Growers' packhouses stack two-handed crates of vegetables on pallets all day. The work injures backs, and staff are hard to find. They need a long-reach six-axis palletizing robot, complete with its support, hoses and crate head. It takes filled crates from an infeed and builds pallets on the floor around it. Dealers deliver and install it with an ordinary fork truck, and repair it on site from stocked spares.

The hall is damp, at 0 to 40 °C, and its floor is hosed down every evening. Crates are the common 600 × 400 mm kind, with 15 mm walls and a hand hole of 110 × 30 mm in each long side, 40 mm under the rim. Stacks must stand tight, without gaps for a gripper. Crates mustn't fall if the air fails. Some buyers fit other tools later.

The maker builds 500 a year. It has general machining, gear cutting, sheet work, welding, painting and assembly. Foundries, forges, moulders, extruders, heat treaters and electronics firms supply it.

| Need | Target or limit |
|---|---|
| Load on the tool face, head included | 210 kg |
| Reach, swing axis to wrist centre | 3,100 mm |
| Crates per lift | 2, up to 40 kg each |
| Pace | 700 crates/h |
| Crate rims, 2.3 m from the swing axis | 0.4 to 2.0 m above the floor |
| Swing | a full turn, ended by a hard stop |
| Below the rims | nothing outside the crates' outline |
| Floor area of the fixed parts | 3.2 × 1.4 m |
| Clear height for hosing, except at the feet | 400 mm |
| Arm without support and head | 1,500 kg |
| Tool face | ISO 9409-1-125-6-M10 |
| Supplies | 400 V three-phase, 6 bar air, 24 V CANopen |
| Works cost | €48,000 |

## Design

**1. Height before strength.** The crates' rims hang 710 mm under the tool face, and the wrist centre is 240 mm above that face. A rim at 2.0 m therefore puts the wrist at 2.95 m. With links of 1,075 and 1,745 mm and a shoulder 670 mm above the base, an arm on the floor fails: at 2.3 m out the wrist would be 3,025 mm from the shoulder, and the links span 2,820. I raise the base by 1,400 mm: a 650 stand and a 750 pedestal.

A column down to the floor would be simpler, but its anchor rows would be about 670 mm apart. J2's peak, the balancer and the overhang tilt the base with about 25,000 N m, or 37 kN on one row. Three legs stand 975 mm apart lengthwise and 2,650 across, which cuts the lengthwise pull to 26 kN. The beams clear the floor by 475 mm. The stand would still tip unanchored, so each shoe takes four M16 anchors.

**2. Reach and the shoulder.** With the lower arm 76° forward and the forearm's link level, reach is 312 + 1,043 + 1,745 = 3,100 mm. There J2 must hold an estimated 12,450 N m. Its motor gives 40 × 228 × 0.82 = 7,480.

- A counterweight giving 5,500 N m at 0.6 m weighs 930 kg and breaks the 1,500 kg limit.
- Two nested springs, 585 mm long when free and 69 N/mm together, pull with 25.8 kN on a 214 mm lever: 5,500 N m.

That leaves 6,950 N m for a drive rated at 7,400. The inner spring's wire sees 8 × 10,800 × 166 / (π × 18³) × 1.16 ≈ 910 MPa and the outer's about 880, so both springs are shot peened and preset, and both wires' fatigue life has to be worked out.

At 50° of lean, with the forearm level, the load asks J3's 6,000 plus 6,450 × sin 50° / sin 76°, or 11,090 N m. Springs of 565 mm would give 17.7 kN × 201 mm = 3,560 there and leave 7,530, 2% over the rating. The 20 mm more add 280 N m and leave 7,250, just 2% under the rating by estimated masses, so the arm has to be weighed before the springs' length is settled.

**3. Wrist motors behind the elbow.** Three motors weigh 28 kg. Out at the wrist they would add about 300 N m at J2, after the saved shafts, and exceed its rating. Behind the elbow they drive three concentric shafts through 2:1 spur pairs. The innermost, 15 mm thick, would whirl at 700 to 1,500 rpm, depending on how firmly its ends are held, and it turns at 2,000. Two bronze sleeves cut its span to 0.6 m and raise that speed to about 5,000.

**4. What each axis needs and gets.** Torques are in N m.

| Axis | Need | Motor × ratio × 0.82 | Reducer, rated | Axis, rated / peak |
|---|---|---|---|---|
| J1 | about 12,000 to reach 120°/s in 0.7 s | 6,560 | 5,000 | 5,000 / 12,000 |
| J2 | 6,950 held at full reach, 7,250 at 50° of lean | 7,480 | 7,700 | 7,400 / 17,500 |
| J3 | 6,000 held | 7,150 | 6,600 | 6,600 / 12,000 |
| J4 | mostly the swinging of a hanging head; 1,700 holds 210 kg 825 mm off axis | 1,730 | 1,700 | 1,700 / 3,400 |
| J5 | the same | 1,730 | 1,700 | 1,700 / 3,000 |
| J6 | 30 kg m² of head and crates | 1,085 | 900 | 900 / 1,500 |

Each reducer's pair of angular-contact bearings is also the joint's main bearing, so the lower arm hangs on one side only and J2's motor sits coaxially on the other. Fifteen M16 screws on a 220 mm circle pass J2's peak, 10.6 kN each, by friction at 0.15 if preloaded to 71 kN. Grade 10.9 gives over 110, but the parts list has yet to name it. In the wrist, two 16 mm dowels pass J5's peak at 134 mm radius: 11 kN each, or 55 MPa, where hardened pins shear at over 500.

**5. Stopping after more than a turn.** A fixed pin and a fixed lug end the swing short of 360°. A pin under the turret instead throws a loose dog over between two lugs, and J1 stops at ±187°. Polyurethane buffers end J2 and J3.

**6. Crates wall to wall.** Outside clamps need a gap, and suction can't hold an open crate. Four blades therefore swing outward inside the long walls. A 50 mm cylinder at 6 bar gives 1,178 N, or 1,178 × 80 / 110 = 860 N at a blade's lower edge. A tongue in each hand hole carries the weight and ends 2 mm inside the crate's outer face. Eight stops centre the crates and hold their rims down. Pilot check valves trap the air if the supply fails. They sit in the valve terminal, so a burst jaw hose would still empty its cylinder: they must move to the cylinders' ports. Until then that need is missed. Which valves fit, and how they and their pilot hoses share the 142 mm between facing ports, has to be worked out.

**7. A hose that doesn't wind up.** The drive shafts take up the only way through the wrist, so the hose runs above the forearm. It rides on a sled with 100 mm of spring return, arches over the wrist and ends on a rotary feed-through. A stay ties the feed-through's ring to the wrist, and J6 turns the head inside it. The motor cores, encoder cables, tool cable and air hose pass through J1 in a 108 mm pipe.

**8. Materials and processes at 500 a year.**

- Base, turret, lower arm and the wrist's two main housings: ductile iron, sand cast round cores. This volume and the cost aim don't pay for permanent moulds. Castings get 4 mm of stock on their main machined faces.
- Elbow, forearm and head hub: cast aluminium A356, at about 2/5 of iron's weight, because the shoulder carries them. The forearm is in two lengths that fit our machines.
- Stand and pedestal: S235 tube and plate, sawn or cut, then welded. The pedestal's top is faced after welding.
- Spur gears: 16MnCr5, hobbed, case-hardened and ground.
- Deck, frame and jaws: stainless 304, cut, folded and welded, for wet crates.
- Encoder caps: injection moulded, 3,000 a year in two sizes.

Bought: motors, reducers, mitre gears, bearings, seals, cylinders, valves and feed-through. One motor size serves J1 to J3 and another J4 to J6, so dealers stock two.

**9. Assembly**

1. Weld and anchor the stand; bolt on the pedestal.
2. Fit the base with cable pipe and J1 reducer, then dog, centre gear, turret and motor.
3. Add the J2 reducer, lower arm and motor.
4. Add the elbow with its J3 reducer, then forearm, shafts and wrist motors.
5. Bolt on the bench-built wrist, then feed-through, hub, head and hose rail.
6. Lay the harnesses in open clamps and close them.
7. Pin the balancer with the arm upright, a jack screw holding its piston.

For service, grease nipples reach the joints, the motors come off from outside, and fork pockets on the base lift the arm's estimated 1,350 kg without its stand, in a folded pose whose balance has to be worked out. The brakes of J2 and J3 come off with their motors, and the arm could fall from whatever pose a dead motor left it in. So the manual has a fork truck carry the forearm first, strapped to the forks, with the head left on to outweigh the springs. With the arm leant back or folded the springs can still win, and then the straps hold it down.

**10. Check against the brief**

| Target | Verdict |
|---|---|
| 210 kg at 3,100 mm | To be tested; by estimated masses J2 has 6% in hand there, and only 2% at 50° of lean |
| Two 40 kg crates | To be tested; 120 kg is reserved for the head, which leaves 90 kg if the head keeps to it |
| 700 crates/h | About 8 s a cycle, or 900/h; to be tested |
| Rims 0.4 to 2.0 m | Met at both ends; the lowest needs 55° of lean, and 76° is there; the highest needs 2,174 mm from shoulder to wrist, and the links span 2,820 |
| Full turn, hard stop | Turn met, ±185° in use; the stop's strength in a hit at speed is to be tested |
| Crates' outline | Met below the rims |
| Floor area | Met, 2.90 × 1.24 m |
| Clear height | Met, 475 mm |
| Arm mass | 1,350 kg estimated; to be weighed |
| Tool face | Met: six M10 on 125 mm, an 80 mm centring bore and a 10 mm dowel; the feed-through repeats bore and dowel for other tools, whose screws pass through it into the flange |
| Supplies | Air and CANopen met; the 400 V feeds a separate controller cabinet, which isn't part of this design |
| Crates held without air | Missed if a jaw hose bursts; with only the supply cut, to be tested |
| Damp hall, 0 to 40 °C | Seals, gaskets and paint provided; the screws are only blackened and would rust, so they need a zinc-flake coat; then to be tested |
| Cost | Not costed; shared motors, sand castings and cut plate serve it, but parts and hours must be priced before release |

These weak spots stay open:

- The deck is wider than the crates, and its bearing blocks hang 60 mm above the rims, so pallets are built in full layers. The growers have yet to be asked whether that suits them.
- A laden head must hang. Held out level, its centre would lie an estimated 0.8 m from J5, which holds 210 kg at 825 mm and no more, so the controller must bar that pose.
- With J4 and J5 both at their ends the hose bends tighter than its usual 96 mm radius. Its length or those ranges must change; until then programs mustn't dwell there.
- Dog and buffers are renewed after a hit at speed; whether pin and lugs outlast one has to be worked out.

The model that follows still lacks the moved check valves and the screws' grade and coat. They hold up its release, and so do the points above, the costing, the weighing of the arm and the fatigue life of both springs.

design.py (build123d, millimetres) builds the pieces and their assembly, and ends with product, the parts list, where each made piece names the folder of its shop programs. Its other words: bodies: what moves as one, the first standing still; joins: how the copies of a body hold; joints: a tree, each at 0 in the pose drawn; stops: copies that meet at the end of a range; loops: pins that close a linkage; couples: gears, screws, belts and cables; followers: pushed along until they touch; springs: their two ends; order: each copy with the way it comes from, and how far; show: about six seconds of the product at work; stands: false if it is held, hung or bolted down; mounted: what a wall, door or bench holds; pushed: stays until it is moved on; yearly: how many are made in a year; spec: the ratings, loads, sizes and flows of such a product; drives: what moves each axis; tools: tool points with their payload; harnesses: wires and cables with their ends, holds and runs, cut to length; tolerances: datums, sizes and fits that matter, by piece. Part 1 of 5:

FILE: design.py
"""Long-reach six-axis palletizing robot, 210 kg at 3,100 mm, with its stand, hose package and crate head."""
import math
from bisect import bisect
from functools import cache
from itertools import accumulate
from types import SimpleNamespace as Sizes
from typing import NamedTuple

from build123d import *


# ---------------------------------------------------------------- kinds of feature

# Metric coarse threads and ISO 4762 heads: pitch, tap drill, clearance hole, head, key, counterbore.
METRIC = {m: Sizes(pitch=p, core=c, clear=h, head=d, key=k, bore=b) for m, p, c, h, d, k, b in [
    (3, 0.5, 2.5, 3.4, 5.5, 2.5, 6.5), (4, 0.7, 3.3, 4.5, 7, 3, 8), (5, 0.8, 4.2, 5.5, 8.5, 4, 10), (6, 1, 5, 6.6, 10, 5, 11),
    (8, 1.25, 6.8, 9, 13, 6, 15), (10, 1.5, 8.5, 11, 16, 8, 18), (12, 1.75, 10.2, 13.5, 18, 10, 20),
    (16, 2, 14, 17.5, 24, 14, 26), (20, 2.5, 17.5, 22, 30, 17, 38), (24, 3, 21, 26, 36, 19, 40)]}
DRILL_POINT = math.tan(math.radians(31))  # of a 118 degree drill, a mm of radius
WAYS = {"+X": (1, 0, 0), "-X": (-1, 0, 0), "+Y": (0, 1, 0), "-Y": (0, -1, 0), "+Z": (0, 0, 1), "-Z": (0, 0, -1)}
UPRIGHT = Plane((0, 0, 0), (0, 0, 1), (0, 1, 0))  # for rows that rise along z


def facing(way, x=0, y=0, z=0, turn=0):
    """The plane through a point that looks along an axis, turned about it."""
    normal = Vector(WAYS[way])
    across = Vector(WAYS["+Y" if "X" in way else "+X"]).rotate(Axis((0, 0, 0), normal), turn)
    return Plane((x, y, z), across, normal)


def flipped(plane):
    return Plane(plane.origin, plane.x_dir, -plane.z_dir)


def polar(radius, angle):
    return radius * math.cos(math.radians(angle)), radius * math.sin(math.radians(angle))


def ring(circle, count, start=None):
    """Spots on a bolt circle; they straddle the x axis unless a start angle is given."""
    return [polar(circle / 2, (180 / count if start is None else start) + k * 360 / count) for k in range(count)]


def three_groups(circle, count, step):
    """Spots in three groups, between the cranks of a reducer."""
    return [polar(circle / 2, middle + (k - (count - 1) / 2) * step) for middle in (60, 180, 300) for k in range(count)]


def corners(u, v):
    return [(u, v), (-u, v), (-u, -v), (u, -v)]


def mirrored(half):
    """An outline from its half on one side of the x axis."""
    return half + [(u, -v, *radius) for u, v, *radius in half[::-1]]


def both_sides(spots):
    return spots + [(-u, v) for u, v in spots]


class Holes(NamedTuple):
    """Like holes that go into a face. A tapped hole is blind unless it is marked through."""
    plane: Plane
    spots: list
    d: float
    depth: float
    kind: str = "drill"  # drill, blind, flat (counterbore, spot face), ream, ream blind, tap, tap through


class Seat(NamedTuple):
    """A round face or bore, machined from a face down; inner is the opening that is there before."""
    plane: Plane
    d: float
    depth: float
    inner: float = 0
    lead: float = 0  # lead-in chamfer of a bore that fits


class Flat(NamedTuple):
    """An open face, machined from a plane down."""
    plane: Plane
    length: float
    width: float
    depth: float


class Screws(NamedTuple):
    """Cap screws whose heads bear on a plane, and which clamp the thickness grip."""
    plane: Plane
    spots: list
    m: int
    length: int
    grip: float

    def clear(self, sunk=0):
        holes = [Holes(self.plane, self.spots, METRIC[self.m].clear, self.grip)]
        return [Holes(self.plane.offset(sunk), self.spots, METRIC[self.m].bore, sunk, "flat")] * bool(sunk) + holes

    def tapped(self, through=0):
        depth = through or math.ceil(self.length - self.grip + 2 * METRIC[self.m].pitch)
        return [Holes(self.plane.offset(-self.grip), self.spots, self.m, depth, "tap through" if through else "tap")]

    def on(self, plane):
        """The same screws, when the part that they belong to stands on that plane."""
        return self._replace(plane=Plane(plane.location * self.plane.location))


WASHERS = {6: (6.4, 18, 1.6), 8: (9, 28, 3), 12: (13, 37, 3), 16: (17, 50, 3)}  # large washers: bore, outside, thickness
HARD_WASHER = (13, 24, 2.5)  # ISO 7089, under the M12 heads that bear on cast aluminium
NIPPLE_M = 8


def end_screw(m, short=0):
    """The screw whose washer lies on z = 0 and holds a hub on a shaft that ends so much short of it."""
    return Screws(facing("+Z", z=WASHERS[m][2]), [(0, 0)], m, {6: 12, 8: 16, 12: 25}[m], WASHERS[m][2] + short)


def set_hole(m, outside, bore, z):
    """The radial thread of a set screw, on a hub's -x side."""
    return Holes(facing("-X", -outside / 2, 0, z), [(0, 0)], m, (outside - bore) / 2 + 1, "tap through")


def radial(plane, radius, angle, height=0):
    """The plane that looks outward from a point round a plane's normal."""
    return Plane(plane.location * Rot(0, 0, angle) * facing("+X", radius, 0, height).location)


def zero_mark(plane, radius, angle, height):
    """A drilled dot. Two of them line up across a joint at its zero, to within a turn of the motor."""
    return Holes(radial(plane, radius + 1, angle, height), [(0, 0)], 4, 3, "blind")


def grease_way(top, middle, d, angle):
    """From a nipple in a pin's head to the unloaded side of its journal."""
    head = facing("+Z", z=top)
    return [Holes(head, [(0, 0)], METRIC[NIPPLE_M].core, top - middle + 2, "blind"), Holes(radial(Plane.XY, d / 2, angle, middle), [(0, 0)], 4, d / 2),
            Holes(head, [(0, 0)], NIPPLE_M, 11, "tap")]


# ---------------------------------------------------------------- axes and pose

STAND_H, PEDESTAL_H = 650, 750
SHOULDER_X, SHOULDER_Z = 312, 670
LOWER_ARM, ELBOW_OFFSET, FOREARM, WRIST = 1075, 225, 1730, 240
SWING, LEAN, DIP, HEAD_TURN = 35, 17, 34, -28  # J1 from the base's front, lower arm from upright, forearm below level, head about z
STOCK, DRAFT = 4, 1.1  # machining stock and least draft on castings
PRINT = 40  # how far a core reaches out of its casting
SINK, SPIGOT_H = 5, 6  # how deep a tooling screw's head lies under a machined face; height of a spigot
CORD = 3  # of the O-rings
PLAY = 0.04  # a spigot is so much smaller than its bore
WIDE_PLAY = 0.1  # more than a large bore that is circled on the mill comes out small
TIGHT = 0.02  # interference of a light press fit, which only centres
SLIP = 0.02  # a bearing's ring slides in a seat that is so much larger
HEAVY = 0.05  # interference of a wheel or bush that nothing else holds along its seat

# ---------------------------------------------------------------- bought drives

# Servo motors: z = 0 is the flange face, the shaft points to +z. Inner sizes
MAIN_MOTOR = Sizes(name="Main motor", square=174, corner=230, flange=18, bevel=48, spigot=114.3, stator=150, brake=50, rotor=96, journal=40, race=80, seal=55,
                   shaft=32, shoulder=43, reach=79, key=10, end=end_screw(12), cap=170, cap_h=62, screws=Screws(facing("-Z", z=-18), ring(200, 4), 12, 35, 18),
                   bought="AC servo motor 400 V 5.5 kW, stall 40 N m at 25 A, to 4000 rpm, with 24 V spring brake 85 N m", kg=(13, 6, 0.4, 5))
WRIST_MOTOR = Sizes(name="Wrist motor", square=130, corner=165, flange=12, bevel=40, spigot=110, stator=105, brake=38, rotor=66, journal=30, race=55, seal=45,
                    shaft=24, shoulder=19, reach=71, key=8, end=end_screw(8), cap=118, cap_h=45, screws=Screws(facing("-Z", z=-12), ring(145, 4), 8, 25, 12),
                    bought="AC servo motor 400 V 2.5 kW, stall 13 N m at 8 A, to 4000 rpm, with 24 V spring brake 28 N m", kg=(5.2, 2, 0.13, 2))
KEY_TOP = {5: 2, 8: 2.2, 10: 3}  # DIN 6885: how far a key of each width stands out of its shaft
BOARD_D, BOARD_T, BOARD_LIFT, BOARD_PLUG, CAP_WALL, CAP_RIM = 60, 1.6, 8, -21, 2.5, 4
BOARD_SCREWS = Screws(facing("+Z", z=BOARD_LIFT + BOARD_T), ring(48, 2, 90), 3, 8, BOARD_T)


def reducer(name, flange, body, hub, thick, back, front, out, pilot, bore, sun, planet, teeth, ratio, rated, kg, case_screws, out_screws):
    """A two-stage cycloidal reducer: z = 0 is the face of its case's flange, the output looks to +z."""
    (circle, count, m, length, *start), (spots, out_m, out_length, grip) = case_screws, out_screws
    return Sizes(name=name, flange=flange, body=body, hub=hub, thick=thick, back=back, front=front, out=out, pilot=pilot, bore=bore, sun=sun, planet=planet,
                 gears=(-back - 1 - teeth, -back - 1), ratio=ratio, kg=kg, bought=f"sealed two-stage cycloidal reducer {flange} mm {ratio}:1 {rated} N m",
                 case_screws=Screws(facing("+Z", z=thick), ring(circle, count, *start), m, length, thick),
                 out_screws=Screws(facing("+Z", z=out + grip), spots, out_m, out_length, grip))


# Reducer sizes and ratios
RV1 = reducer("J1", 520, 450, 390, 40, 15, 120, 135, 170, 128, 160, 96, 20, 44, 5000, 135, (485, 16, 12, 65), (three_groups(330, 4, 20), 16, 60, 32))
RV2 = reducer("J2", 395, 345, 300, 35, 25, 75, 85, 100, 0, 56, 106, 20, 228, 7700, 85, (372, 20, 12, 55), (three_groups(220, 5, 17), 16, 65, 40))
RV3 = reducer("J3", 325, 275, 240, 30, 25, 65, 75, 100, 0, 52, 80, 18, 218, 6600, 48, (302, 16, 12, 50, 18), (three_groups(186, 4, 20), 16, 65, 40))
RV4 = reducer("J4", 232, 192, 165, 22, 14, 47, 55, 100, 38, 62, 50, 12, 81, 1700, 17, (212, 12, 8, 40), (ring(142, 10), 10, 35, 20))
RV5 = reducer("J5", 200, 165, 138, 18, 14, 48, 55, 50, 0, 40, 45, 12, 81, 1700, 12, (183, 12, 8, 30), (three_groups(106, 4, 23), 10, 30, 14))
RV6 = reducer("J6", 180, 148, 126, 18, 12, 42, 48, 63, 0, 30, 42, 12, 81, 900, 8.5, (165, 12, 8, 30), (ring(100, 12), 8, 20, 9))

# Spur pairs: module, teeth of the small and the large wheel, width. Mitre gears: module, teeth, face
SWING_GEARS = Sizes(module=3, small=22, large=100, width=30)
ELBOW_GEARS = Sizes(module=2, small=28, large=56, width=16)
CHEEK_GEARS = Sizes(module=2, small=44, large=70, width=16)
LARGE_MITRE, SMALL_MITRE = Sizes(module=2.5, teeth=32, face=12), Sizes(module=2.5, teeth=22, face=12)
BACKLASH = 0.12


def centres(pair):
    return pair.module * (pair.small + pair.large) / 2


def motor_seat(motor, wall, face):
    """The bore and tapped holes that take a motor on that face."""
    return [Seat(face, motor.spigot, wall, motor.spigot - 2 * STOCK, 1), *motor.screws.on(flipped(face)).tapped()]


def reducer_seat(unit, face, faced):
    """The face and bore that take a reducer's case."""
    rough = unit.body - 2 * STOCK
    return [Seat(face.offset(STOCK), faced, STOCK, rough), Seat(face, unit.body + WIDE_PLAY, unit.back + 1, rough - 4, 1)]


# Two-piece clamps, DIN 3015: bore, half height, screw spacing.
TRUNK_CLAMP, ARM_CLAMP = Sizes(bore=32, half=26, span=56), Sizes(bore=25, half=21, span=46)
HOSE_CLAMP, LOOP_CLAMP = Sizes(bore=48, half=34, span=68), Sizes(bore=23, half=16, span=36)
CLAMP_W = 30
TIE_MOUNT, TIE_SCREW = (22, 16, 10), Screws(facing("+Z", z=2.5), [(0, 0)], 4, 10, 2.5)


def clamp_screws(clamp, face, packing=0):
    """The two screws of a clamp that stands on that face, with its bore along the face's x."""
    grip = 2 * clamp.half + packing
    return Screws(face.offset(grip), ring(clamp.span, 2, 90), 6, 5 * math.ceil((grip + 8) / 5), grip)


# ---------------------------------------------------------------- stand and pedestal

BOX, BOX_WALL, SOLE_T, SHOE, SHOE_T, END_T = 150, 6, 25, 250, 12, 5
BEAM_X, BEAM_HALF, NOSE_X, NOSE_HALF, BRACE_ANGLE = -400, 1400, 575, 200, 37
BEAM_Z = STAND_H - SOLE_T - BOX / 2
LEG_H = BEAM_Z - BOX / 2 - SHOE_T
LEGS = [(BEAM_X, BOX / 2 - BEAM_HALF), (BEAM_X, BEAM_HALF - BOX / 2), (NOSE_X, 0)]
BRACE_SPAN = NOSE_X - BEAM_X - BOX
BRACE_L = BRACE_SPAN / math.cos(math.radians(BRACE_ANGLE))
BRACE_Y = NOSE_HALF - BOX / 2 / math.cos(math.radians(BRACE_ANGLE)) + BRACE_SPAN / 2 * math.tan(math.radians(BRACE_ANGLE))
SOLE = [(-460, -570, 20), (-60, -570, 20), (400, -400, 20), (640, -120, 20), (640, 120, 20), (400, 400, 20), (-60, 570, 20), (-460, 570, 20)]
PLATE, FOOT_T, TOP_T, TOP_STOCK, MANHOLE = 760, 25, 28, 30, 400
COLUMN_D, COLUMN_WALL, GUSSET_W, GUSSET_T = 610, 10, 205, 12
COLUMN_H = PEDESTAL_H - FOOT_T - TOP_T
PEDESTAL_SCREWS = Screws(facing("+Z", z=FOOT_T), corners(335, 220) + corners(220, 335), 20, 45, FOOT_T)

# ---------------------------------------------------------------- base

BASE_FOOT, BASE_FOOT_T, BASE_H, TABLE_Z = 610, 36, 236, 285
BASE_SEAT = TABLE_Z - RV1.out
BASE_SHELL = [(0, 20), (298, 20), (298, BASE_FOOT_T - 1), (287, BASE_FOOT_T + 1, 8), (284, 100), (270, BASE_H, 8), (0, BASE_H)]
BASE_ROOM = [(0, -PRINT), (264, -PRINT), (266, 8), (260, 116, 25), (56, 116), (56, BASE_SEAT + STOCK), (196, BASE_SEAT + STOCK), (202, 140, 4), (250, 140, 12),
             (252, BASE_H), (248, BASE_H + PRINT), (0, BASE_H + PRINT)]
BASE_RELIEF, BASE_PAD = 8, 170  # the foot stands on four corner pads
BOX_BACK, BOX_W, BOX_H, BOX_FLOOR, BOX_RIM, HATCH_X, HATCH_L = -490, 300, 215, 24, 22, -390, 156  # connector box
BOX_NECK, BOX_NECK_W = -296, 276
BASE_SCREWS = Screws(facing("+Z", z=BASE_FOOT_T - 2), corners(274, 158) + corners(158, 274), 20, 60, BASE_FOOT_T - 2)
POCKET, POCKET_X, POCKET_Z = Sizes(w=160, h=80, wall=10, length=100), 245, 66  # fork-lift pockets
POCKET_FACES = [facing(way, x, side * BASE_FOOT / 2, POCKET_Z) for way, side in (("-Y", -1), ("+Y", 1)) for x in (POCKET_X, -POCKET_X)]
POCKET_SCREWS = Screws(facing("+Z", z=POCKET.wall), ring(50, 2, 0), 12, 30, POCKET.wall)
SHEET, PANEL_T, PANEL_SIZE, HATCH_SIZE = 3, 6, (BOX_W - 8, 200, 8), (HATCH_L + 40, BOX_W - 10, 8)
GASKET_T, GASKET_GAP = 3, 2  # closed-cell EPDM foam under panel and hatch, squeezed by a third
PANEL_FACE, HATCH_FACE = facing("-X", BOX_BACK - GASKET_GAP, 0, 112, 180), facing("+Z", HATCH_X, 0, BOX_H + GASKET_GAP)
PANEL_OPENING, HATCH_OPENING = (BOX_W - 2 * BOX_RIM, 2 * (PANEL_FACE.origin.Z - BOX_FLOOR), 4), (HATCH_L, BOX_W - 2 * BOX_RIM, 4)
PANEL_SCREWS = Screws(facing("+Z", z=PANEL_T), corners(138, 80) + ring(276, 2, 0), 6, 20, PANEL_T + GASKET_GAP)
HATCH_SCREWS = Screws(facing("+Z", z=SHEET), corners(60, 137) + corners(88, 50), 6, 16, SHEET + GASKET_GAP)
POWER_AT, SIGNAL_AT, AIR_AT, TOOL_AT, BATTERY_AT, EARTH_AT = (16, -55), (16, 10), (105, -55), (105, -15), (-95, 0), (95, 50)
SOCKETS = {name: Sizes(span=span, at=at, screws=Screws(facing("+Z", z=4), corners(span / 2, 16), 4, 10, 4))
           for name, span, at in (("Power socket", 130, POWER_AT), ("Signal socket", 103, SIGNAL_AT))}  # EN 175301-801, sizes 24B and 16B
EARTH_FACE, EARTH_RAIL, EARTH_SCREWS = facing("+Z", HATCH_X - 6, 100, BOX_FLOOR - 1), (118, 14), Screws(facing("+Z", z=15), ring(102, 2, 0), 6, 25, 15)  # on bare spot faces
BATTERY_SCREWS = Screws(facing("+Z", z=4), ring(150, 2, 90), 4, 10, 4)
INDEX_ANGLE, INDEX_T = -69, 5
INDEX_FACE = Plane(Rot(0, 0, INDEX_ANGLE) * facing("+X", 300, 0, 190, 90).location * Rot(0, 1.5, 0))
INDEX_SCREWS = Screws(facing("+Z", z=INDEX_T), ring(40, 2, 0), 6, 16, INDEX_T)
PIPE_D, PIPE_BORE, PIPE_FLANGE, PIPE_CORD, PIPE_Z, PIPE_H = 120, 108, 8, 26, BASE_SEAT - 16, 292
PIPE = [(PIPE_BORE / 2, 0, -2), (RV1.pilot / 2 - 0.1, 0, -1), (RV1.pilot / 2 - 0.1, PIPE_FLANGE), ((RV1.bore - 0.1) / 2, PIPE_FLANGE),
        ((RV1.bore - 0.1) / 2, PIPE_CORD + 8, -1), (PIPE_D / 2, PIPE_CORD + 8), (PIPE_D / 2, PIPE_H, -1.5), (PIPE_BORE / 2, PIPE_H, -2.5)]
PIPE_SCREWS = Screws(facing("+Z", z=PIPE_FLANGE), ring(142, 4), 6, 16, PIPE_FLANGE)
J1_FACE = facing("-Z", z=TABLE_Z)
BASE_CLAMP_FACE = facing("+Z", -332, 0, BOX_FLOOR)
# A pin under the turret throws a dog over between two lugs of the base, which stops J1 at 187 degrees either way
DOG, DOG_T, DOG_X, DOG_Z, DOG_THROW = (28, 18, 180), 30, 335, 80, 30  # radii at pivot and tip, and length
DOG_RING = (20.1, 28, 2)  # DIN 988, on either side of the dog
DOG_FACE, DOG_LUGS = facing("+X", DOG_X - DOG_T / 2 - DOG_RING[2], 0, DOG_Z, 90), [facing("+Z", 300, side * 105, 215) for side in (1, -1)]
DOG_SCREW = Sizes(d=20, shoulder=35, m=16, thread=22, head=30, high=14, key=10)  # ISO 7379
DRAIN_R, DRAIN_ANGLE, DRAIN_Z = 178, 120, 128  # old grease leaves the J1 reducer at its lowest point, through the carrier and the base's floor
DRAIN_FACE = radial(Plane.XY, 282, DRAIN_ANGLE, DRAIN_Z)
BASE_DRAIN = [Holes(facing("+Z", z=BASE_SEAT), [polar(DRAIN_R, DRAIN_ANGLE)], 10, BASE_SEAT - DRAIN_Z + 2, "blind"), Holes(DRAIN_FACE, [(0, 0)], METRIC[12].core, 101, "blind"),
              Holes(DRAIN_FACE, [(0, 0)], 12, 16, "tap")]
BASE_CUTS = Sizes(
    tooling=[Holes(facing("+Z", z=140), ring(450, 4), 8, 24)],  # they drain the well round the reducer
    bottom=[Flat(facing("-Z", x, y, -STOCK), BASE_PAD + 10, BASE_PAD + 10, STOCK) for x, y in corners(215, 215)],
    top=[Seat(facing("+Z", z=BASE_SEAT + STOCK), 410, STOCK, 112), Seat(facing("+Z", z=BASE_SEAT), RV1.pilot, BASE_SEAT - PIPE_Z, 112, 1)],
    holes=[BASE_SCREWS.clear(6)[0], Holes(BASE_SCREWS.plane, BASE_SCREWS.spots, 24, BASE_SCREWS.grip), *RV1.out_screws.on(J1_FACE).clear(3),
           *PIPE_SCREWS.on(facing("+Z", z=PIPE_Z)).tapped(18), *PANEL_SCREWS.on(PANEL_FACE).tapped(), *HATCH_SCREWS.on(HATCH_FACE).tapped(),
           *INDEX_SCREWS.on(INDEX_FACE).tapped(), *clamp_screws(TRUNK_CLAMP, BASE_CLAMP_FACE).tapped(BOX_FLOOR - BASE_RELIEF),
           *(hole for face in POCKET_FACES for hole in POCKET_SCREWS.on(face).tapped()), *BASE_DRAIN, Holes(DOG_FACE, [(0, 0)], DOG_SCREW.m, DOG_SCREW.thread + 4, "tap"),
           Holes(EARTH_FACE.offset(1), EARTH_SCREWS.spots, 20, 1, "flat"), *EARTH_SCREWS.on(EARTH_FACE).tapped(BOX_FLOOR - 1 - BASE_RELIEF)])

# ---------------------------------------------------------------- turret

TABLE_D, TABLE_TOP, DOME_TOP, MOTOR_PAD, DECK_TOP, TURRET_WALL = 590, 330, 427, 445, 340, 20
TURRET_PARTING = TABLE_Z + 4
TABLE = [(0, TABLE_Z - STOCK), (260, TABLE_Z - STOCK), (263, TURRET_PARTING), (TABLE_D / 2, TURRET_PARTING), (TABLE_D / 2 - 2, TABLE_TOP + 2, 12),
         (222, TABLE_TOP + 2, 10), (196, DOME_TOP, 30), (0, DOME_TOP)]
GEAR_ROOM = [(0, TABLE_Z - PRINT), (219, TABLE_Z - PRINT), (221, TURRET_PARTING), (220, 303), (192, 303), (174, 407, 16), (64, 407), (62, DOME_TOP + PRINT), (0, DOME_TOP + PRINT)]
J2_FACE = facing("+Y", SHOULDER_X, 0, SHOULDER_Z)
CHEEK = [(0, STOCK), (213, STOCK), (215, -72, 22), (158, -106, 20), (0, -106)]
CHEEK_ROOM = [(0, PRINT), (168.5, PRINT), (168.5, -38, 4), (192, -40, 8), (192, -66, 10), (158, -84, 5), (152, -51, 6), (53, -51), (53, -86), (121, -86), (124, -106 - PRINT), (0, -106 - PRINT)]
BUTTRESS = [(322, 40, 262, -190, 70, 90), (400, 70, 305, -150, 25, 70), (480, 98, 372, -112, -4, 45), (600, 120, 440, -90, -8, 30)]  # z, x0, x1, y0, y1, radius
BUTTRESS_HOLE = Plane((225, -80, 385), z_dir=(*polar(1, -45), 0))
HORN = [(120, 372, 8), (282, 372, 30), (316, 402, 20), (520, 404, 12), (520, 431, 6), (306, 431, 30), (274, 402, 10), (120, 402, 8)]  # carries the shoulder's bumpers
HORN_RIB, HORN_RIB_T = [(130, 320), (170, 296), (320, 296, 90), (490, 408), (310, 414), (276, 384), (130, 384)], 25  # 200 MPa at the drive's peak
HORN_PLAN, HORN_RIBS = [(130, -30), (380, -30, 40), (516, 110, 60), (516, 230, 40), (180, 230, 30), (130, 130)], (90, 165)
BUMPERS = {"Bumper": Sizes(d=80, h=40, m=12, stud=12), "Elbow bumper": Sizes(d=40, h=20, m=8, stud=9)}  # an axis meets them 2 to 3 degrees beyond its range
BUMPER_FACES = [facing("+Z", 470, 180, 429), facing("+Z", 226, 184, 400)]
BALANCER_X, BALANCER_Y, EAR_R, TRUNNION, POST_T, POST_R = -300, 190, 215, 155, 40, 60
POST_ROWS = [(325, -372, -160, 29), (450, -368, -198, 26.4), (570, -364, -226, 23.9), (SHOULDER_Z + POST_R, BALANCER_X - POST_R, BALANCER_X + POST_R, 21.6)]  # z, rear, front, half thickness
POST_FACES = [facing(way, BALANCER_X, BALANCER_Y + side * (TRUNNION + 2 + POST_T), SHOULDER_Z) for way, side in (("-Y", -1), ("+Y", 1))]
DECK_LEFT = 420
REAR_DECK = [(-394, -42, 36), (-120, -42), (10, 240), (-10, DECK_LEFT, 40), (-394, DECK_LEFT, 36)]
POST_RIB, POST_RIB_H = facing("+Z", BALANCER_X, DECK_LEFT - 25, 560), 235  # the turret lies on it while it is bored
TRUNNION_D, TRUNNION_HEAD = 40, 12
TRUNNION_SCREWS = Screws(facing("+Z", z=5), ring(62, 4), 6, 16, 5)
J1_MOTOR_FACE = facing("+Z", 0, -centres(SWING_GEARS), MOTOR_PAD, 180)
J2_MOTOR_FACE = facing("-Y", SHOULDER_X, -82, SHOULDER_Z, 180)
TURRET_SCREWS = Screws(facing("+Z", z=TABLE_TOP), RV1.case_screws.spots[:7] + RV1.case_screws.spots[8:15], 12, 65, TABLE_TOP - TABLE_Z)  # none under cheek or post
TURRET_CLAMP_FACES = [facing("+Z", *polar(200, 145), 436, 145), facing("+Z", -70, 362, DECK_TOP)]
TURRET_TIE_FACE = facing("+Z", -140, -20, DOME_TOP, 90)
PIPE_SEAL = Sizes(outside=140, width=12)
TURRET_PORTS = [Holes(facing("+Z", z=DOME_TOP), [(0, 125), (-60, 105)], NIPPLE_M, 20, "tap through"),
                Holes(facing("-Y", SHOULDER_X, -106, SHOULDER_Z), ring(272, 2, 70), NIPPLE_M, 56, "tap through")]
STOP_PIN_D, STOP_PIN_L, STOP_PIN_SEAT = 50, 98, 40
STOP_PIN_FLOOR, STOP_PIN_SCREW = facing("-Z", -DOG_X, 0, TURRET_PARTING + STOP_PIN_SEAT), Screws(facing("+Z", z=75), [(0, 0)], 12, 90, 75)
STOP_PIN = [(0, 0), ((STOP_PIN_D - WIDE_PLAY) / 2, 0, -1), ((STOP_PIN_D - WIDE_PLAY) / 2, STOP_PIN_L, -1), (0, STOP_PIN_L)]
STOP_PIN_HOLES = STOP_PIN_SCREW.clear(STOP_PIN_L - STOP_PIN_SCREW.grip)


def bumper_thread(name, face):
    return Holes(face, [(0, 0)], BUMPERS[name].m, BUMPERS[name].stud + 3, "tap")


TURRET_CUTS = Sizes(
    tooling=[Holes(facing("+Z", z=TABLE_TOP + 2), [polar(276, a) for a in (70, 205, 235, 300)], 8, TABLE_TOP + 2 - TURRET_PARTING), *TURRET_PORTS,
             *(Holes(face.offset(2 * STOCK), both_sides([(32, v)]), 8, POST_T + 3 * STOCK) for face, v in zip(POST_FACES, (-110, 110)))],
    bottom=[*reducer_seat(RV1, J1_FACE, 530), Seat(STOP_PIN_FLOOR.offset(STOP_PIN_SEAT), STOP_PIN_D, STOP_PIN_SEAT, 0, 1)],
    top=[Seat(J1_MOTOR_FACE.offset(STOCK), 234, STOCK, 106), motor_seat(MAIN_MOTOR, 20, J1_MOTOR_FACE)[0], Seat(facing("+Z", z=DOME_TOP), PIPE_SEAL.outside, PIPE_SEAL.width + 3, 124, 1)],
    left=[Flat(facing("+Y", -202, DECK_LEFT, 315), 400, 60, STOCK), Flat(facing("+Y", BALANCER_X, DECK_LEFT, 450, 90), POST_RIB_H, 30, STOCK),
          *reducer_seat(RV2, J2_FACE, 440), Seat(POST_FACES[1].offset(STOCK), 100, STOCK), Seat(POST_FACES[1], TRUNNION_D, POST_T + 1, 0, 1)],
    right=[Seat(J2_MOTOR_FACE.offset(STOCK), 238, STOCK, 106), motor_seat(MAIN_MOTOR, 32, J2_MOTOR_FACE)[0],
           Seat(POST_FACES[0].offset(STOCK), 100, STOCK), Seat(POST_FACES[0], TRUNNION_D, POST_T + 1, 0, 1)],
    holes=[*TURRET_SCREWS.clear(125), *RV2.case_screws.on(J2_FACE).tapped(), motor_seat(MAIN_MOTOR, 0, J1_MOTOR_FACE)[1], motor_seat(MAIN_MOTOR, 0, J2_MOTOR_FACE)[1],
           *(hole for face in POST_FACES for hole in TRUNNION_SCREWS.on(face).tapped()),
           *(hole for face in BUMPER_FACES for hole in (Holes(face.offset(3), [(0, 0)], BUMPERS["Bumper"].d, 3, "flat"), bumper_thread("Bumper", face))),
           *(hole for clamp, face in zip((TRUNK_CLAMP, ARM_CLAMP), TURRET_CLAMP_FACES) for hole in clamp_screws(clamp, face).tapped()), *TIE_SCREW.on(TURRET_TIE_FACE).tapped(),
           *STOP_PIN_SCREW.on(STOP_PIN_FLOOR).tapped(), zero_mark(Plane.XY, TABLE_D / 2, INDEX_ANGLE, TURRET_PARTING + 8), zero_mark(J2_FACE, 213, 0, -8)])
CENTRE_GEAR_Z, CENTRE_GEAR_BORE = 369, 140
CENTRE_GEAR_SCREWS = Screws(facing("+Z", z=SWING_GEARS.width - 9), ring(170, 6), 8, 40, SWING_GEARS.width - 9)
CENTRE_GEAR_RECESS, SWING_PINION_W = Seat(facing("+Z", z=SWING_GEARS.width), 250, SWING_GEARS.width - CENTRE_GEAR_SCREWS.grip), MAIN_MOTOR.reach - MAIN_MOTOR.shoulder

# ---------------------------------------------------------------- balancer: z runs from the trunnions toward the ear

CAN_D, CAN_BORE, CAN_BACK, CAN_FRONT, CAN_FLOOR, CAN_RIM = 270, 246, -135, 325, 303, 288
CAN = [(0, CAN_BACK - STOCK), (CAN_RIM / 2, CAN_BACK - STOCK), (CAN_RIM / 2, -100, 6), (CAN_D / 2, -88, 10), (CAN_D / 2, CAN_FRONT - 4, 16), (0, CAN_FRONT)]
GUIDE = (150, 290)  # the boss in which two bushes guide the rod; the step round its root centres the inner spring
CAN_ROOM = [(0, CAN_BACK - 2 * PRINT), (CAN_BORE / 2, CAN_BACK - 2 * PRINT), (CAN_BORE / 2, CAN_FLOOR, 4), (72, CAN_FLOOR, 1.5), (71, 274, 6), (40, 266, 10), (37, GUIDE[0], 6),
            (18, GUIDE[0]), (18, GUIDE[1]), (50, GUIDE[1], 6), (53, CAN_FRONT + PRINT), (0, CAN_FRONT + PRINT)]
CAN_REGISTER, ROD_D, ROD_L, ROD_M, ROD_END, ROD_RELIEF, ROD_ROOT = 252, 36, 412, 24, 30, 6, 19
ROD_FIT = ROD_D - 2 * PLAY
CAN_CAP = [(0, -27), (95, -27), (122, -22), (126, -14), (CAN_RIM / 2, -14, -2), (CAN_RIM / 2, 0), ((CAN_REGISTER - PLAY) / 2, 0), ((CAN_REGISTER - PLAY) / 2, 3, -1), (0, 3)]
CAN_SCREWS = Screws(facing("-Z", z=-14), ring(269, 8), 8, 30, 14)
CAN_JACK = Holes(facing("-Z", z=CAN_CAP[0][1]), [(0, 0)], 16, CAN_CAP[-1][1] - CAN_CAP[0][1], "tap through")  # a jack screw here holds the piston while the ear is pinned
ROD_BUSH, TRUNNION_BUSH, EAR_BUSH = (ROD_D, 46, 50), (TRUNNION_D, 48, 24), (40, 50, 35)  # bore, outside, length
CAN_BOSSES = [facing("-Y", y=-TRUNNION), facing("+Y", y=TRUNNION)]
CLEVIS_D, CLEVIS_BACK, CLEVIS_NOSE, CLEVIS_GAP, CLEVIS_THROAT, CLEVIS_FLAT = 90, 96, 38, 40, 58, 36
PISTON_D, PISTON_T, PISTON_SPIGOT = 238, 18, 14
PISTON = [(ROD_M / 2, -PISTON_T), (PISTON_D / 2, -PISTON_T, -2), (PISTON_D / 2, 0, -1), (72, 0), (72, PISTON_SPIGOT, -2), (ROD_M / 2, PISTON_SPIGOT)]
PISTON_LOCK = [Holes(facing("-X", -PISTON_D / 2, 0, -PISTON_T / 2), [(0, 0)], 10, PISTON_D / 2 - 32, "blind"), set_hole(8, 64, ROD_M, -PISTON_T / 2)]
CLEVIS_LOCK = set_hole(8, CLEVIS_D, ROD_M, 18 - CLEVIS_BACK)
SPRINGS = {"Outer spring": Sizes(outside=236, wire=22, coils=6), "Inner spring": Sizes(outside=184, wire=18, coils=8)}
SPRING_FREE = 585  # together 69 N/mm: 11.9 kN with the arm upright, and 25.8 kN, or 5,500 N m, with it fully forward
EAR_X, EAR_Z = SHOULDER_X - BALANCER_X - polar(EAR_R, LEAN)[0], polar(EAR_R, LEAN)[1]
BALANCER_L, BALANCER_RISE = math.hypot(EAR_X, EAR_Z), math.degrees(math.atan2(EAR_Z, EAR_X))
PISTON_Z = BALANCER_L - CLEVIS_BACK - ROD_L
SPRING_L = CAN_FLOOR - PISTON_Z
ROD_STUD = [(ROD_FIT / 2, 0, -1), (ROD_ROOT / 2, 0), (ROD_ROOT / 2, ROD_RELIEF), (ROD_M / 2, ROD_RELIEF), (ROD_M / 2, ROD_END, -2), (0, ROD_END)]
ROD = [(r, PISTON_SPIGOT - z, *edge) for r, z, *edge in ROD_STUD[::-1]] + [(r, ROD_L + z, *edge) for r, z, *edge in ROD_STUD]
PIN_FIT = TRUNNION_D - 0.06  # all three pins are induction hardened and ground to this
TRUNNION_PIN = [(0, -POST_T - 24), (PIN_FIT / 2, -POST_T - 24, -1.5), (PIN_FIT / 2, 0), (42, 0), (42, TRUNNION_HEAD, -2), (0, TRUNNION_HEAD)]
TRUNNION_HOLES, TRUNNION_GREASE = TRUNNION_SCREWS.clear(TRUNNION_HEAD - TRUNNION_SCREWS.grip), grease_way(TRUNNION_HEAD, -POST_T - 12, TRUNNION_D, 90)
EAR_PIN = [(0, 0.3 - CLEVIS_FLAT), (PIN_FIT / 2, 0.3 - CLEVIS_FLAT, -1.5), (PIN_FIT / 2, CLEVIS_FLAT), (24, CLEVIS_FLAT), (24, CLEVIS_FLAT + 6, -1), (0, CLEVIS_FLAT + 6)]
EAR_PIN_SCREW, EAR_GREASE = Screws(facing("-Z", z=-CLEVIS_FLAT - SHEET), [(0, 0)], 16, 25, SHEET + 0.3), grease_way(CLEVIS_FLAT + 6, 8, EAR_BUSH[0], 180)

# ---------------------------------------------------------------- lower arm: z runs from J2 to J3

ARM_PARTING = 200
ARM_ROWS = [(*row, 5, ARM_PARTING) for row in [  # along, rear, front, right, left
    (-175, -160, 196, 92, 285), (70, -148, 222, 92, 288), (185, -96, 238, 94, 292), (350, -46, 242, 108, 296), (550, -30, 240, 140, 298),
    (700, -34, 236, 160, 300), (800, -52, 228, 164, 300), (915, -108, 210, 166, 300), (1030, -160, 178, 166, 298), (1243, -166, 168, 166, 298)]]
ARM_HOLLOW = [(*row, 5, ARM_PARTING) for row in [  # walls of 15
    (45, 160, 194, 150, 245), (90, 136, 207, 118, 264), (135, 90, 215, 112, 272), (167, 10, 220, 111, 275), (205, -66, 223, 111, 277), (270, -48, 226, 116, 279),
    (350, -31, 227, 123, 281), (550, -15, 225, 155, 283), (700, -19, 221, 175, 285), (800, -37, 213, 179, 285), (876, -64, 200, 181, 285), (918, 10, 192, 182, 284),
    (955, 100, 181, 183, 280), (1000, 138, 166, 186, 255)]]
ARM_ENDS = dict(start=175, end=168)
J3_Y = 85
ARM_J2, ARM_J3 = facing("+Y"), facing("+Y", 0, J3_Y, LOWER_ARM)
ARM_HUBS = [(RV2, ARM_J2, 138), (RV3, ARM_J3, 132)]  # reducer, its place, radius of the dish round its screws
CORE_HOLES, CORE_HOLE_D, WINDOW_D = [(106, 345), (106, 700)], 40, 90
EAR_T, EAR_END = 36, 40
ARM_COVER_FACE, ARM_COVER = facing("+Y", 106, 303, 522, 90), (510, 140)
ARM_COVER_SCREWS = Screws(facing("+Z", z=SHEET), corners(110, 56) + ring(482, 2, 0), 6, 16, SHEET)
TRAY_T, TRAY_FACE = 8, facing("-X", -54, ARM_PARTING, 470, 180)
TRAY_SCREWS = Screws(facing("+Z", z=TRAY_T), [(0, -70), (0, 105)], 10, 25, TRAY_T)
TRAY_CLAMPS = [facing("+Z", -140, -140, TRAY_T, 90), facing("+Z", 50, 170, TRAY_T, 90)]
TRAY = [(-176, -160, 10), (-104, -160, 10), (24, -84, 20), (82, 140, 20), (82, 190, 10), (10, 190, 10), (-176, -90, 30)]
J3_RANGE = (-232, 80)
# A block on the elbow, with a bumper at each end, meets a lug of the lower arm 2 degrees beyond either end of the range
ELBOW_STOP, ELBOW_STOP_R, ELBOW_STOP_ANGLE, ELBOW_STOP_Y = (110, 50, 40), 235, 16, 118
LUG_FACE, LUG_FLANK = facing("-Y", 0, ELBOW_STOP_Y + 3, LOWER_ARM, ELBOW_STOP_ANGLE - sum(J3_RANGE) / 2 - 180), math.radians(178 - (J3_RANGE[1] - J3_RANGE[0]) / 2)
LUG = mirrored([(r, (r * math.sin(LUG_FLANK) - ELBOW_STOP[0] / 2 - BUMPERS["Elbow bumper"].h) / math.cos(LUG_FLANK), 5) for r in (ELBOW_STOP_R + 35, ELBOW_STOP_R - 12)])
ARM_TOOLING = [polar(66, angle) for angle in (60, 300)]
ARM_CUTS = Sizes(
    sinks=[Holes(flipped(face.offset(unit.out - STOCK)), ARM_TOOLING, 22, STOCK + SINK, "blind") for unit, face, _ in ARM_HUBS],
    tooling=[Holes(flipped(face.offset(unit.out + SINK)), ARM_TOOLING, 8, unit.out_screws.grip + 2 - SINK) for unit, face, _ in ARM_HUBS],
    right=[*(cut for unit, face, _ in ARM_HUBS for seat in [flipped(face.offset(unit.out))] for cut in (Seat(seat.offset(STOCK), unit.hub + 16, STOCK), Seat(seat, unit.pilot, 8, 0, 1)))],
    left=[Flat(ARM_COVER_FACE.offset(STOCK), ARM_COVER[0] + 10, ARM_COVER[1] + 10, STOCK), Seat(facing("+Y", -EAR_R, BALANCER_Y + EAR_T / 2), EAR_BUSH[1], EAR_T + 1, 0, 1)],
    holes=[*(hole for unit, face, _ in ARM_HUBS for hole in unit.out_screws.on(face).clear(4)), *ARM_COVER_SCREWS.on(ARM_COVER_FACE).tapped(), *TRAY_SCREWS.on(TRAY_FACE).tapped(),
           zero_mark(ARM_J2, 196, 0, 170), zero_mark(ARM_J3, 165, 180, 109)])

# ---------------------------------------------------------------- elbow: x runs along the forearm

J3_FACE, J3_MOTOR_FACE = facing("+Y", y=J3_Y), facing("-Y", y=-62, turn=180)
MOTOR_PLATE_X, ELBOW_BACK, ELBOW_FRONT, GEAR_FLOOR, FLANGE_T = -150, -134, 245, -70, 26
ELBOW_WALL, ELBOW_FLANGE_T = 16, 38
ELBOW_GEAR_ROOM, ELBOW_HUB_WALL = [(88, 104, 36), (-72, 104, 36), (-126, 52, 30)], [(0, 80), (178, 80), (178, -10), (161, -20), (161, -220), (0, -220)]
ELBOW_ALONG = Plane((0, 0, 0), (1, 0, 0), (0, -1, 0))
ELBOW_ROWS = [(-120, 84, 358, -108, 148, 4, 0), (-60, 50, 354, -110, 142, 4, 0), (60, 0, 338, -110, 116, 4, 0), (150, -22, 332, -110, 108, 4.5, 0), (232, -2, 334, -108, 108, 5, 0)]  # x, bottom, top, left, right
ELBOW_HUB = [(0, STOCK), (163, STOCK), (170, -6), (174, -J3_Y), (171, -130, 25), (142, -160, 12), (0, -160)]
ELBOW_HUB_ROOM = [(0, 30 + PRINT), (170, 30 + PRINT), (168, STOCK), (133.5, STOCK), (133.5, -38, 4), (146, -44, 6), (146, -116, 16), (53, -116), (53, -151), (123, -151), (120, -235 - PRINT), (0, -235 - PRINT)]
MOTOR_PLATE = mirrored([(115, 131, 12), (84, 131, 12), (69, 146, 14), (-62, 146, 40), (-160, 82, 30)])
WRIST_MOTOR_ANGLES = {"J4": 180, "J5": 53.5, "J6": -53.5}  # round the forearm's axis, from its left
GEAR_X = {"J4": -95, "J5": -113, "J6": -131}  # rear faces of the spur pairs
SPACER_D, SPACER_L = 32, GEAR_X["J4"] - GEAR_X["J5"]  # two on each wrist motor put its pinion in line with its wheel
MOTOR_PLATE_SCREWS = Screws(facing("-Z", z=9), [(102, 0), (50, 134), (50, -134), (-48, 126), (-48, -126), (-122, 82), (-122, -82)], 8, 20, ELBOW_BACK - MOTOR_PLATE_X - 9)
MOTOR_PLATE_FACE = facing("+X", MOTOR_PLATE_X, 0, ELBOW_OFFSET)
ROOT_FLANGE = [(-115, -235, 40), (115, -235, 40), (115, 120, 40), (-115, 120, 40)]
ROOT_PILOT = 160
SPOT, SPOT_CUTTER, SPOT_SHIFT = 2, 125, 35  # washers lie on faces cut so deep: on the forearm by a side cutter, which stands so far beside each screw
ROOT_SCREWS = Screws(facing("+X", ELBOW_FRONT + FLANGE_T - SPOT), both_sides([(98, 72), (70, 102), (98, -160), (72, -214)]), 12, 50, FLANGE_T - SPOT)
BEARINGS = {"6003": (17, 35, 10), "6006": (30, 55, 13), "6012": (60, 95, 18), "6406": (30, 90, 23)}
HOUSED = {name: outside + (-TIGHT if name == "6006" else SLIP) for name, (_, outside, _) in BEARINGS.items()}  # bores for their outer rings: one ring of each is tight, the other slides
NEEDLE, THRUST = (15, 22, 12), (15.1, 28, 2.95)  # HMK1512, and AXK1528 with its washer
HUB_FACE = facing("-X", GEAR_FLOOR + SPOT, 0, ELBOW_OFFSET)
HUB_TOOLING = Holes(HUB_FACE.offset(-SINK), ring(124, 4, 30), 8, 30 - SPOT - SINK, "tap through")
HUB_KEEPER = Sizes(bore=87, outside=148, screws=Screws(facing("+Z", z=SHEET), ring(134, 3, 15), 6, 16, SHEET))  # holds the bearing that locates the J4 shaft
MOTOR_PLATE_DOWELS = Holes(facing("-X", ELBOW_BACK, 0, ELBOW_OFFSET), [(-24, 132), (-24, -132)], 8, 14, "ream blind")  # they set the three pairs' centres
ELBOW_CLAMP_FACE = facing("-X", -186, 0, -45)
ELBOW_TIE_FACES = [facing("-Y", -121, -160, ELBOW_OFFSET, 90), facing("+Z", -121, 0, ELBOW_OFFSET + 146, 90)]
ELBOW_PORTS = [Holes(J3_MOTOR_FACE.offset(-SINK), ring(198, 2, 270), NIPPLE_M, 33, "tap through")]
STOP_X, STOP_Z = polar(ELBOW_STOP_R, ELBOW_STOP_ANGLE)
ELBOW_STOP_FACE = facing("+Y", STOP_X, ELBOW_STOP_Y, STOP_Z, -90 - ELBOW_STOP_ANGLE)
# The stop's pad and a second one, with their lengths; the housing lies on both while its motor seat is bored
ELBOW_PADS = [(facing("+Y", x, ELBOW_STOP_Y + STOCK, z, 90), length) for x, z, length in ((STOP_X, STOP_Z, 74), (ELBOW_BACK + FLANGE_T / 2, ELBOW_OFFSET, 236))]
ELBOW_STOP_SCREWS = Screws(facing("+Z", z=23), ring(44, 2, ELBOW_STOP_ANGLE), 16, 50, 23)
ELBOW_STOP_ENDS = [facing(way, side * ELBOW_STOP[0] / 2, 0, ELBOW_STOP[2] / 2) for way, side in (("+X", 1), ("-X", -1))]
ELBOW_STOP_HOLES = [*ELBOW_STOP_SCREWS.clear(ELBOW_STOP[2] - ELBOW_STOP_SCREWS.grip), *(bumper_thread("Elbow bumper", face) for face in ELBOW_STOP_ENDS)]
RATING_FACE, RATING_PLATE, RATING_SCREWS = facing("-Y", 168, -111, 172), (60, 120), Screws(facing("+Z", z=2), corners(22, 52), 4, 10, 2)
EYE_BOSSES, SEAM = [facing("+Z", x, 0, 360) for x in (0, 75)], 4  # for lifting eyes; the groove at the forearm's root
ELBOW_CUTS = Sizes(
    sinks=[Holes(J3_MOTOR_FACE.offset(STOCK), ELBOW_PORTS[0].spots, 18, STOCK + SINK, "blind"), Holes(HUB_FACE.offset(SPOT), HUB_TOOLING.spots, 18, SPOT + SINK, "blind")],
    tooling=[HUB_TOOLING, *ELBOW_PORTS],  # plugged after machining
    left=[*(Flat(face, length + 16, 46, STOCK) for face, length in ELBOW_PADS), *reducer_seat(RV3, J3_FACE, 334)],
    right=[Seat(J3_MOTOR_FACE.offset(STOCK), 238, STOCK, 106), motor_seat(MAIN_MOTOR, 32, J3_MOTOR_FACE)[0]],
    back=[Flat(facing("-X", ELBOW_BACK - STOCK, -22, ELBOW_OFFSET), 290, 296, STOCK), Seat(HUB_FACE.offset(SPOT), HUB_KEEPER.outside + 4, SPOT, 84),
          Seat(HUB_FACE, HOUSED["6012"], BEARINGS["6012"][2], 84, 1)],
    front=[Flat(facing("+X", ELBOW_FRONT + STOCK, 0, ELBOW_OFFSET - 58), 240, 366, STOCK), Seat(facing("+X", ELBOW_FRONT, 0, ELBOW_OFFSET), ROOT_PILOT, 8, 148, 1)],
    holes=[*RV3.case_screws.on(J3_FACE).tapped(), motor_seat(MAIN_MOTOR, 0, J3_MOTOR_FACE)[1], *MOTOR_PLATE_SCREWS.on(MOTOR_PLATE_FACE).tapped(),
           *ROOT_SCREWS.on(facing("+Z", z=ELBOW_OFFSET)).tapped(), *clamp_screws(ARM_CLAMP, ELBOW_CLAMP_FACE).tapped(),
           Holes(flipped(MOTOR_PLATE_FACE.offset(50)), [polar(centres(ELBOW_GEARS), angle) for angle in WRIST_MOTOR_ANGLES.values()], SPACER_D + 4, 33, "blind"),
           *HUB_KEEPER.screws.on(HUB_FACE).tapped(), MOTOR_PLATE_DOWELS, *ELBOW_STOP_SCREWS.on(ELBOW_STOP_FACE).tapped(), *RATING_SCREWS.on(RATING_FACE).tapped(),
           *(Holes(face, [(0, 0)], 12, 21, "tap") for face in EYE_BOSSES), zero_mark(J3_FACE, 170, 180, -13),
           *(hole for face in ELBOW_TIE_FACES for hole in TIE_SCREW.on(face).tapped())])

# ---------------------------------------------------------------- forearm, about its own axis

FOREARM_END, ROLL_END, FOREARM_WALL, FOREARM_NOSE_T, ROLL_PILOT = 1090, 1440, 13, 36, 124
FOREARM_ROWS = [(262, -106, 106, -222, 100, 2, 0), (340, -107, 107, -196, 101, 2, 0), (460, -108, 108, -160, 104, 2, 0), (620, -110, 110, -136, 108, 2, 0),
                (850, -113, 113, -122, 112, 2, 0), (1066, -115, 115, -116, 115, 2, 0)]
FOREARM_NOSE = [(0, 1040), (108, 1040), (119, 1062, 10), (119, FOREARM_END + STOCK), (0, FOREARM_END + STOCK)]
ROLL_L = ROLL_END - FOREARM_END
ROLL_HOUSING = [(0, -SPIGOT_H - STOCK), (66, -SPIGOT_H - STOCK), (67, -STOCK), (121, -STOCK), (124, 200), (124, ROLL_L - 20), (119, ROLL_L + STOCK), (0, ROLL_L + STOCK)]
ROLL_ROOM = [(0, -PRINT), (45, -PRINT), (45, 20), (109, 20, 12), (112, ROLL_L - 66, 20), (92, ROLL_L - 42), (92, ROLL_L + PRINT), (0, ROLL_L + PRINT)]
ROLL_SCREWS = Screws(facing("+Z", z=20 - SPOT), ring(158, 10), 12, 45, 20 - SPOT)  # the forearm is in two lengths that fit the machines
CUP_SEAT, CUP_CORD, CUP_GREASE, CUP_FLOOR, SHAFT_SEAL = 32, -27, -19.5, -48, (45, 62, 8)  # the cup shuts the back of the J4 reducer
SEAL_CUP = [(26, CUP_FLOOR - 12), (89, CUP_FLOOR - 12, -2), (89, -CUP_SEAT), (RV4.body / 2 - 0.05, -CUP_SEAT, -0.5), (RV4.body / 2 - 0.05, -RV4.back - 0.2, -0.5), (84, -RV4.back - 0.2),
            (84, CUP_FLOOR), (SHAFT_SEAL[1] / 2, CUP_FLOOR, -0.5), (SHAFT_SEAL[1] / 2, CUP_FLOOR - 9), (26, CUP_FLOOR - 9)]
ROLL_PORTS = [Holes(radial(Plane.XY, 124, angle, ROLL_L + CUP_GREASE), [(0, 0)], NIPPLE_M, 29, "tap through") for angle in (90, 270)]  # grease inlet and outlet of J4
CUP_PORTS = [Holes(radial(Plane.XY, RV4.body / 2, angle, CUP_GREASE), [(0, 0)], 6, 13) for angle in (90, 270)]  # set in line with them

FACE_CORD = 114  # mean diameter of the O-ring between the J4 reducer and the wrist
STAND_X, STAND_PAD, STAND_W, STAND_T = (330, 995), 122, 60, 22  # two bars on pads carry the hose rail
STAND_SCREWS = Screws(facing("+Z", z=STAND_T), [(14, -16), (14, 16)], 8, 40, STAND_T)
STAND_FACES = [facing("+Z", x, 0, STAND_PAD) for x in STAND_X]
FOREARM_CUTS = Sizes(
    tooling=[Holes(ROOT_SCREWS.plane.offset(SPOT), both_sides([(92, 94), (92, -192)]), 8, FLANGE_T + STOCK),
             Holes(facing("+X", FOREARM_END + STOCK), corners(55, 40), 6, FOREARM_NOSE_T + STOCK)],
    root=[Flat(facing("-X", ELBOW_FRONT - STOCK, 0, -58), 240, 366, STOCK), Seat(facing("-X", ELBOW_FRONT), ROOT_PILOT, 8, 148, 1)],
    nose=[Seat(facing("+X", FOREARM_END + STOCK), 250, STOCK, 112), Seat(facing("+X", FOREARM_END), ROLL_PILOT, 8, 112, 1)],
    lands=[Holes(ROOT_SCREWS.plane.offset(SPOT), [(u + math.copysign(SPOT_SHIFT, u), v + math.copysign(SPOT_SHIFT, v)) for u, v in ROOT_SCREWS.spots], SPOT_CUTTER, SPOT, "flat")],
    holes=[*ROOT_SCREWS.clear(), *ROLL_SCREWS.on(facing("+X", FOREARM_END)).tapped(), *(hole for face in STAND_FACES for hole in STAND_SCREWS.on(face).tapped())])
PILOT_RING = [(70, -7.5, -0.5), ((ROOT_PILOT - WIDE_PLAY) / 2, -7.5, -1), ((ROOT_PILOT - WIDE_PLAY) / 2, 8, -1), (70, 8, -0.5)]

# ---------------------------------------------------------------- hose package: x runs along the forearm, z = 0 is the rail's floor

RAIL, RAIL_X, RAIL_Y = Sizes(w=86, h=36, web=8, leg=4), (130, 1260), 70
RAIL_FACE = facing("+Z", 0, RAIL_Y, STAND_PAD + STAND_T + RAIL.web)
RAIL_SCREWS = Screws(facing("+Z"), ring(30, 2, 0), 8, 25, RAIL.web)
# A sled on two rods carries the hose. It follows when the wrist pulls, and two springs draw it back
SLED_STROKE, SLED_X, SLED_Z, SLED_T = 100, (106, 1090), 41, 8
GUIDE_ROD_D, GUIDE_ROD_Y, GUIDE_ROD_Z = 16, 22, 24
BLOCK_L, BLOCK_W, BLOCK_H, RUNNER_H, RUNNER_X = 30, 76, 35, 30, (420, 810)
BLOCK_X = (RUNNER_X[0] - BLOCK_L, RUNNER_X[0] + SLED_STROKE + BLOCK_L, RAIL_X[1] - BLOCK_L / 2)  # the first two stop the rear runner
GUIDE_ROD_L, RUNNER_BUSH = BLOCK_X[2] - BLOCK_X[0] + BLOCK_L, (GUIDE_ROD_D + 0.2, 20, BLOCK_L - 2)
BLOCK_SCREWS = Screws(facing("-Z", z=-RAIL.web), ring(14, 2, 90), 6, 20, RAIL.web)
RUNNER_SCREWS = Screws(facing("+Z", z=SLED_Z + SLED_T), ring(14, 2, 0), 6, 20, SLED_T)
RETURN_SPRING = Sizes(outside=21, wire=1.8, coils=70, free=580, fitted=BLOCK_X[2] - RUNNER_X[1] - BLOCK_L)  # together 75 N at rest, 120 N drawn out
JUNCTION, JUNCTION_W, JUNCTION_X = [(-105, 0), (105, 0), (105, 92, 14), (70, 122, 14), (-105, 34, 6)], 90, 240  # the wedge, seen from the side
JUNCTION_SCREWS = Screws(facing("+Z", z=6), ring(232, 2, 0), 6, 16, 6)
HOSE_POST_H, HOSE_X, SWIVEL_X, SWIVEL_SWING, SWIVEL_TABLE = 20, (480, 760), 1040, 10, 10
SWIVEL_FACE = facing("+Z", SWIVEL_X, 0, SLED_Z + SLED_T, 24)  # turned to the left, so that the hose passes the head when the wrist bends back
SWIVEL_SCREWS = Screws(facing("+Z", z=6), ring(72, 2, 0), 6, 16, 6)

# ---------------------------------------------------------------- wrist, about its centre

J5_FACE, J6_FACE = facing("+Y", y=75), facing("+X", 174)
WRIST_BACK = ROLL_END + RV4.out - FOREARM
WRIST_J4 = facing("+X", ROLL_END - FOREARM)
WRIST_NECK = [(0, WRIST_BACK - STOCK), (102, WRIST_BACK - STOCK), (102, WRIST_BACK + 20, 5), (58, WRIST_BACK + 20, 4), (57, -120), (55, -20), (0, -20)]
STUB_END, STUB_SHOULDER, STUB_ROOT, CHEEK_SEAL = -100, -82, -70, (70, 95, 10)
STUB_JOURNALS = [(CHEEK_SEAL[0], STUB_ROOT), (BEARINGS["6012"][0] + 0.01, STUB_SHOULDER)]
WRIST_HEAD = [(0, STUB_END - STOCK), (33, STUB_END - STOCK), (34, STUB_SHOULDER - STOCK), (37.5, STUB_SHOULDER - STOCK), (38.5, -66, 3), (56, -62, 8), (58, 0), (57.5, 18, 8),
              (84, 36), (104, 48, 6), (103, 75 + STOCK), (0, 75 + STOCK)]
NECK_ROOM = [(0, WRIST_BACK - PRINT), (46.5, WRIST_BACK - PRINT), (46.5, -92), (43, -88), (43, -10), (0, -10)]
HEAD_ROOM = [(0, -46), (46, -46, 5), (47, 34), (70, 45, 3), (70, 59), (78.5, 59), (78.5, 75 + PRINT), (0, 75 + PRINT)]
PINION_TOE, PINION_BACK, WHEEL_TOE, WHEEL_BACK, SMALL_TOE, SMALL_BACK = 36, 62, 31, 47, 18, 34  # from the apex of the mitre gears
SHIM, SHIMS = 0.5, {15: 21, 30: 42}  # DIN 988, behind the mitre gears: picked from 0.3 to 0.7 to set their backlash
CROSS_D, CROSS_BEARINGS, CROSS_END = 15, (49, 90), 123
CROSS_SEAT, CROSS_COLLAR = BEARINGS["6003"][0] + 0.01, (CROSS_BEARINGS[0] + BEARINGS["6003"][2], CROSS_BEARINGS[1])
CROSS_SHAFT = [(0, SMALL_TOE), (CROSS_D / 2, SMALL_TOE, -0.5), (CROSS_D / 2, SMALL_BACK + SHIM), (CROSS_SEAT / 2, SMALL_BACK + SHIM, -0.3), (CROSS_SEAT / 2, CROSS_COLLAR[0]),
               (10.5, CROSS_COLLAR[0]), (10.5, CROSS_COLLAR[1]), (CROSS_SEAT / 2, CROSS_COLLAR[1]), (CROSS_SEAT / 2, CROSS_END - CHEEK_GEARS.width, -0.3),
               (CROSS_D / 2, CROSS_END - CHEEK_GEARS.width), (CROSS_D / 2, CROSS_END, -0.5), (0, CROSS_END)]
WHEEL_SCREW, FLOAT_SCREW = end_screw(6), end_screw(6, 0.5)
CROSS_THREAD, CROSS_FLOAT = WHEEL_SCREW.on(facing("+Z", z=CROSS_END)).tapped(), 0.1
CROSS_KEYS = (SMALL_TOE, 1), (CROSS_END, -1)
WRIST_PORTS = [Holes(facing(way, z=side * 58), [(0, 0)], NIPPLE_M, 13, "tap through") for way, side in (("+Z", 1), ("-Z", -1))]
KEEPER = Sizes(bore=30, outside=66, screws=Screws(facing("+Z", z=2), ring(47.5, 3), 4, 10, 2))  # takes the thrust of a mitre gear
STUB_FACE = facing("-Y", y=STUB_END)
WRIST_CUTS = Sizes(
    back=[Seat(facing("-X", WRIST_BACK - STOCK), 214, STOCK, 93), Seat(facing("-X", WRIST_BACK), RV4.pilot, 8, 93, 1), Seat(facing("-X", -92), HOUSED["6406"], 92 - PINION_BACK - SHIM, 86)],
    left=reducer_seat(RV5, J5_FACE, 216),
    right=[Seat(facing("-Y", y=STUB_END - STOCK), 80, STOCK), Seat(facing("-Y", y=STUB_END), 30, 55), Seat(facing("-Y", y=STUB_END), HOUSED["6003"], CROSS_FLOAT - STUB_END - CROSS_BEARINGS[0], 30, 0.5)],
    holes=[*RV4.out_screws.on(WRIST_J4).clear(), *RV5.case_screws.on(J5_FACE).tapped(), *KEEPER.screws.on(STUB_FACE).tapped(), *WRIST_PORTS,
           zero_mark(facing("+X"), 102, 180, WRIST_BACK + 8), zero_mark(J5_FACE, 103, 180, -6)])
LAY_X, CHEEK_IN, CHEEK_OUT, CHEEK_FLOOR, SIDE_Y = centres(CHEEK_GEARS), -72, -132, -102, 75 + RV5.out
CHEEK_R, SIDE_R, TAIL_X, TAIL_R, CHEEK_ROUND, SIDE_T = 107, 84, 103, 70, 14, 24  # both cheeks are round about J5, and taper to a round tail
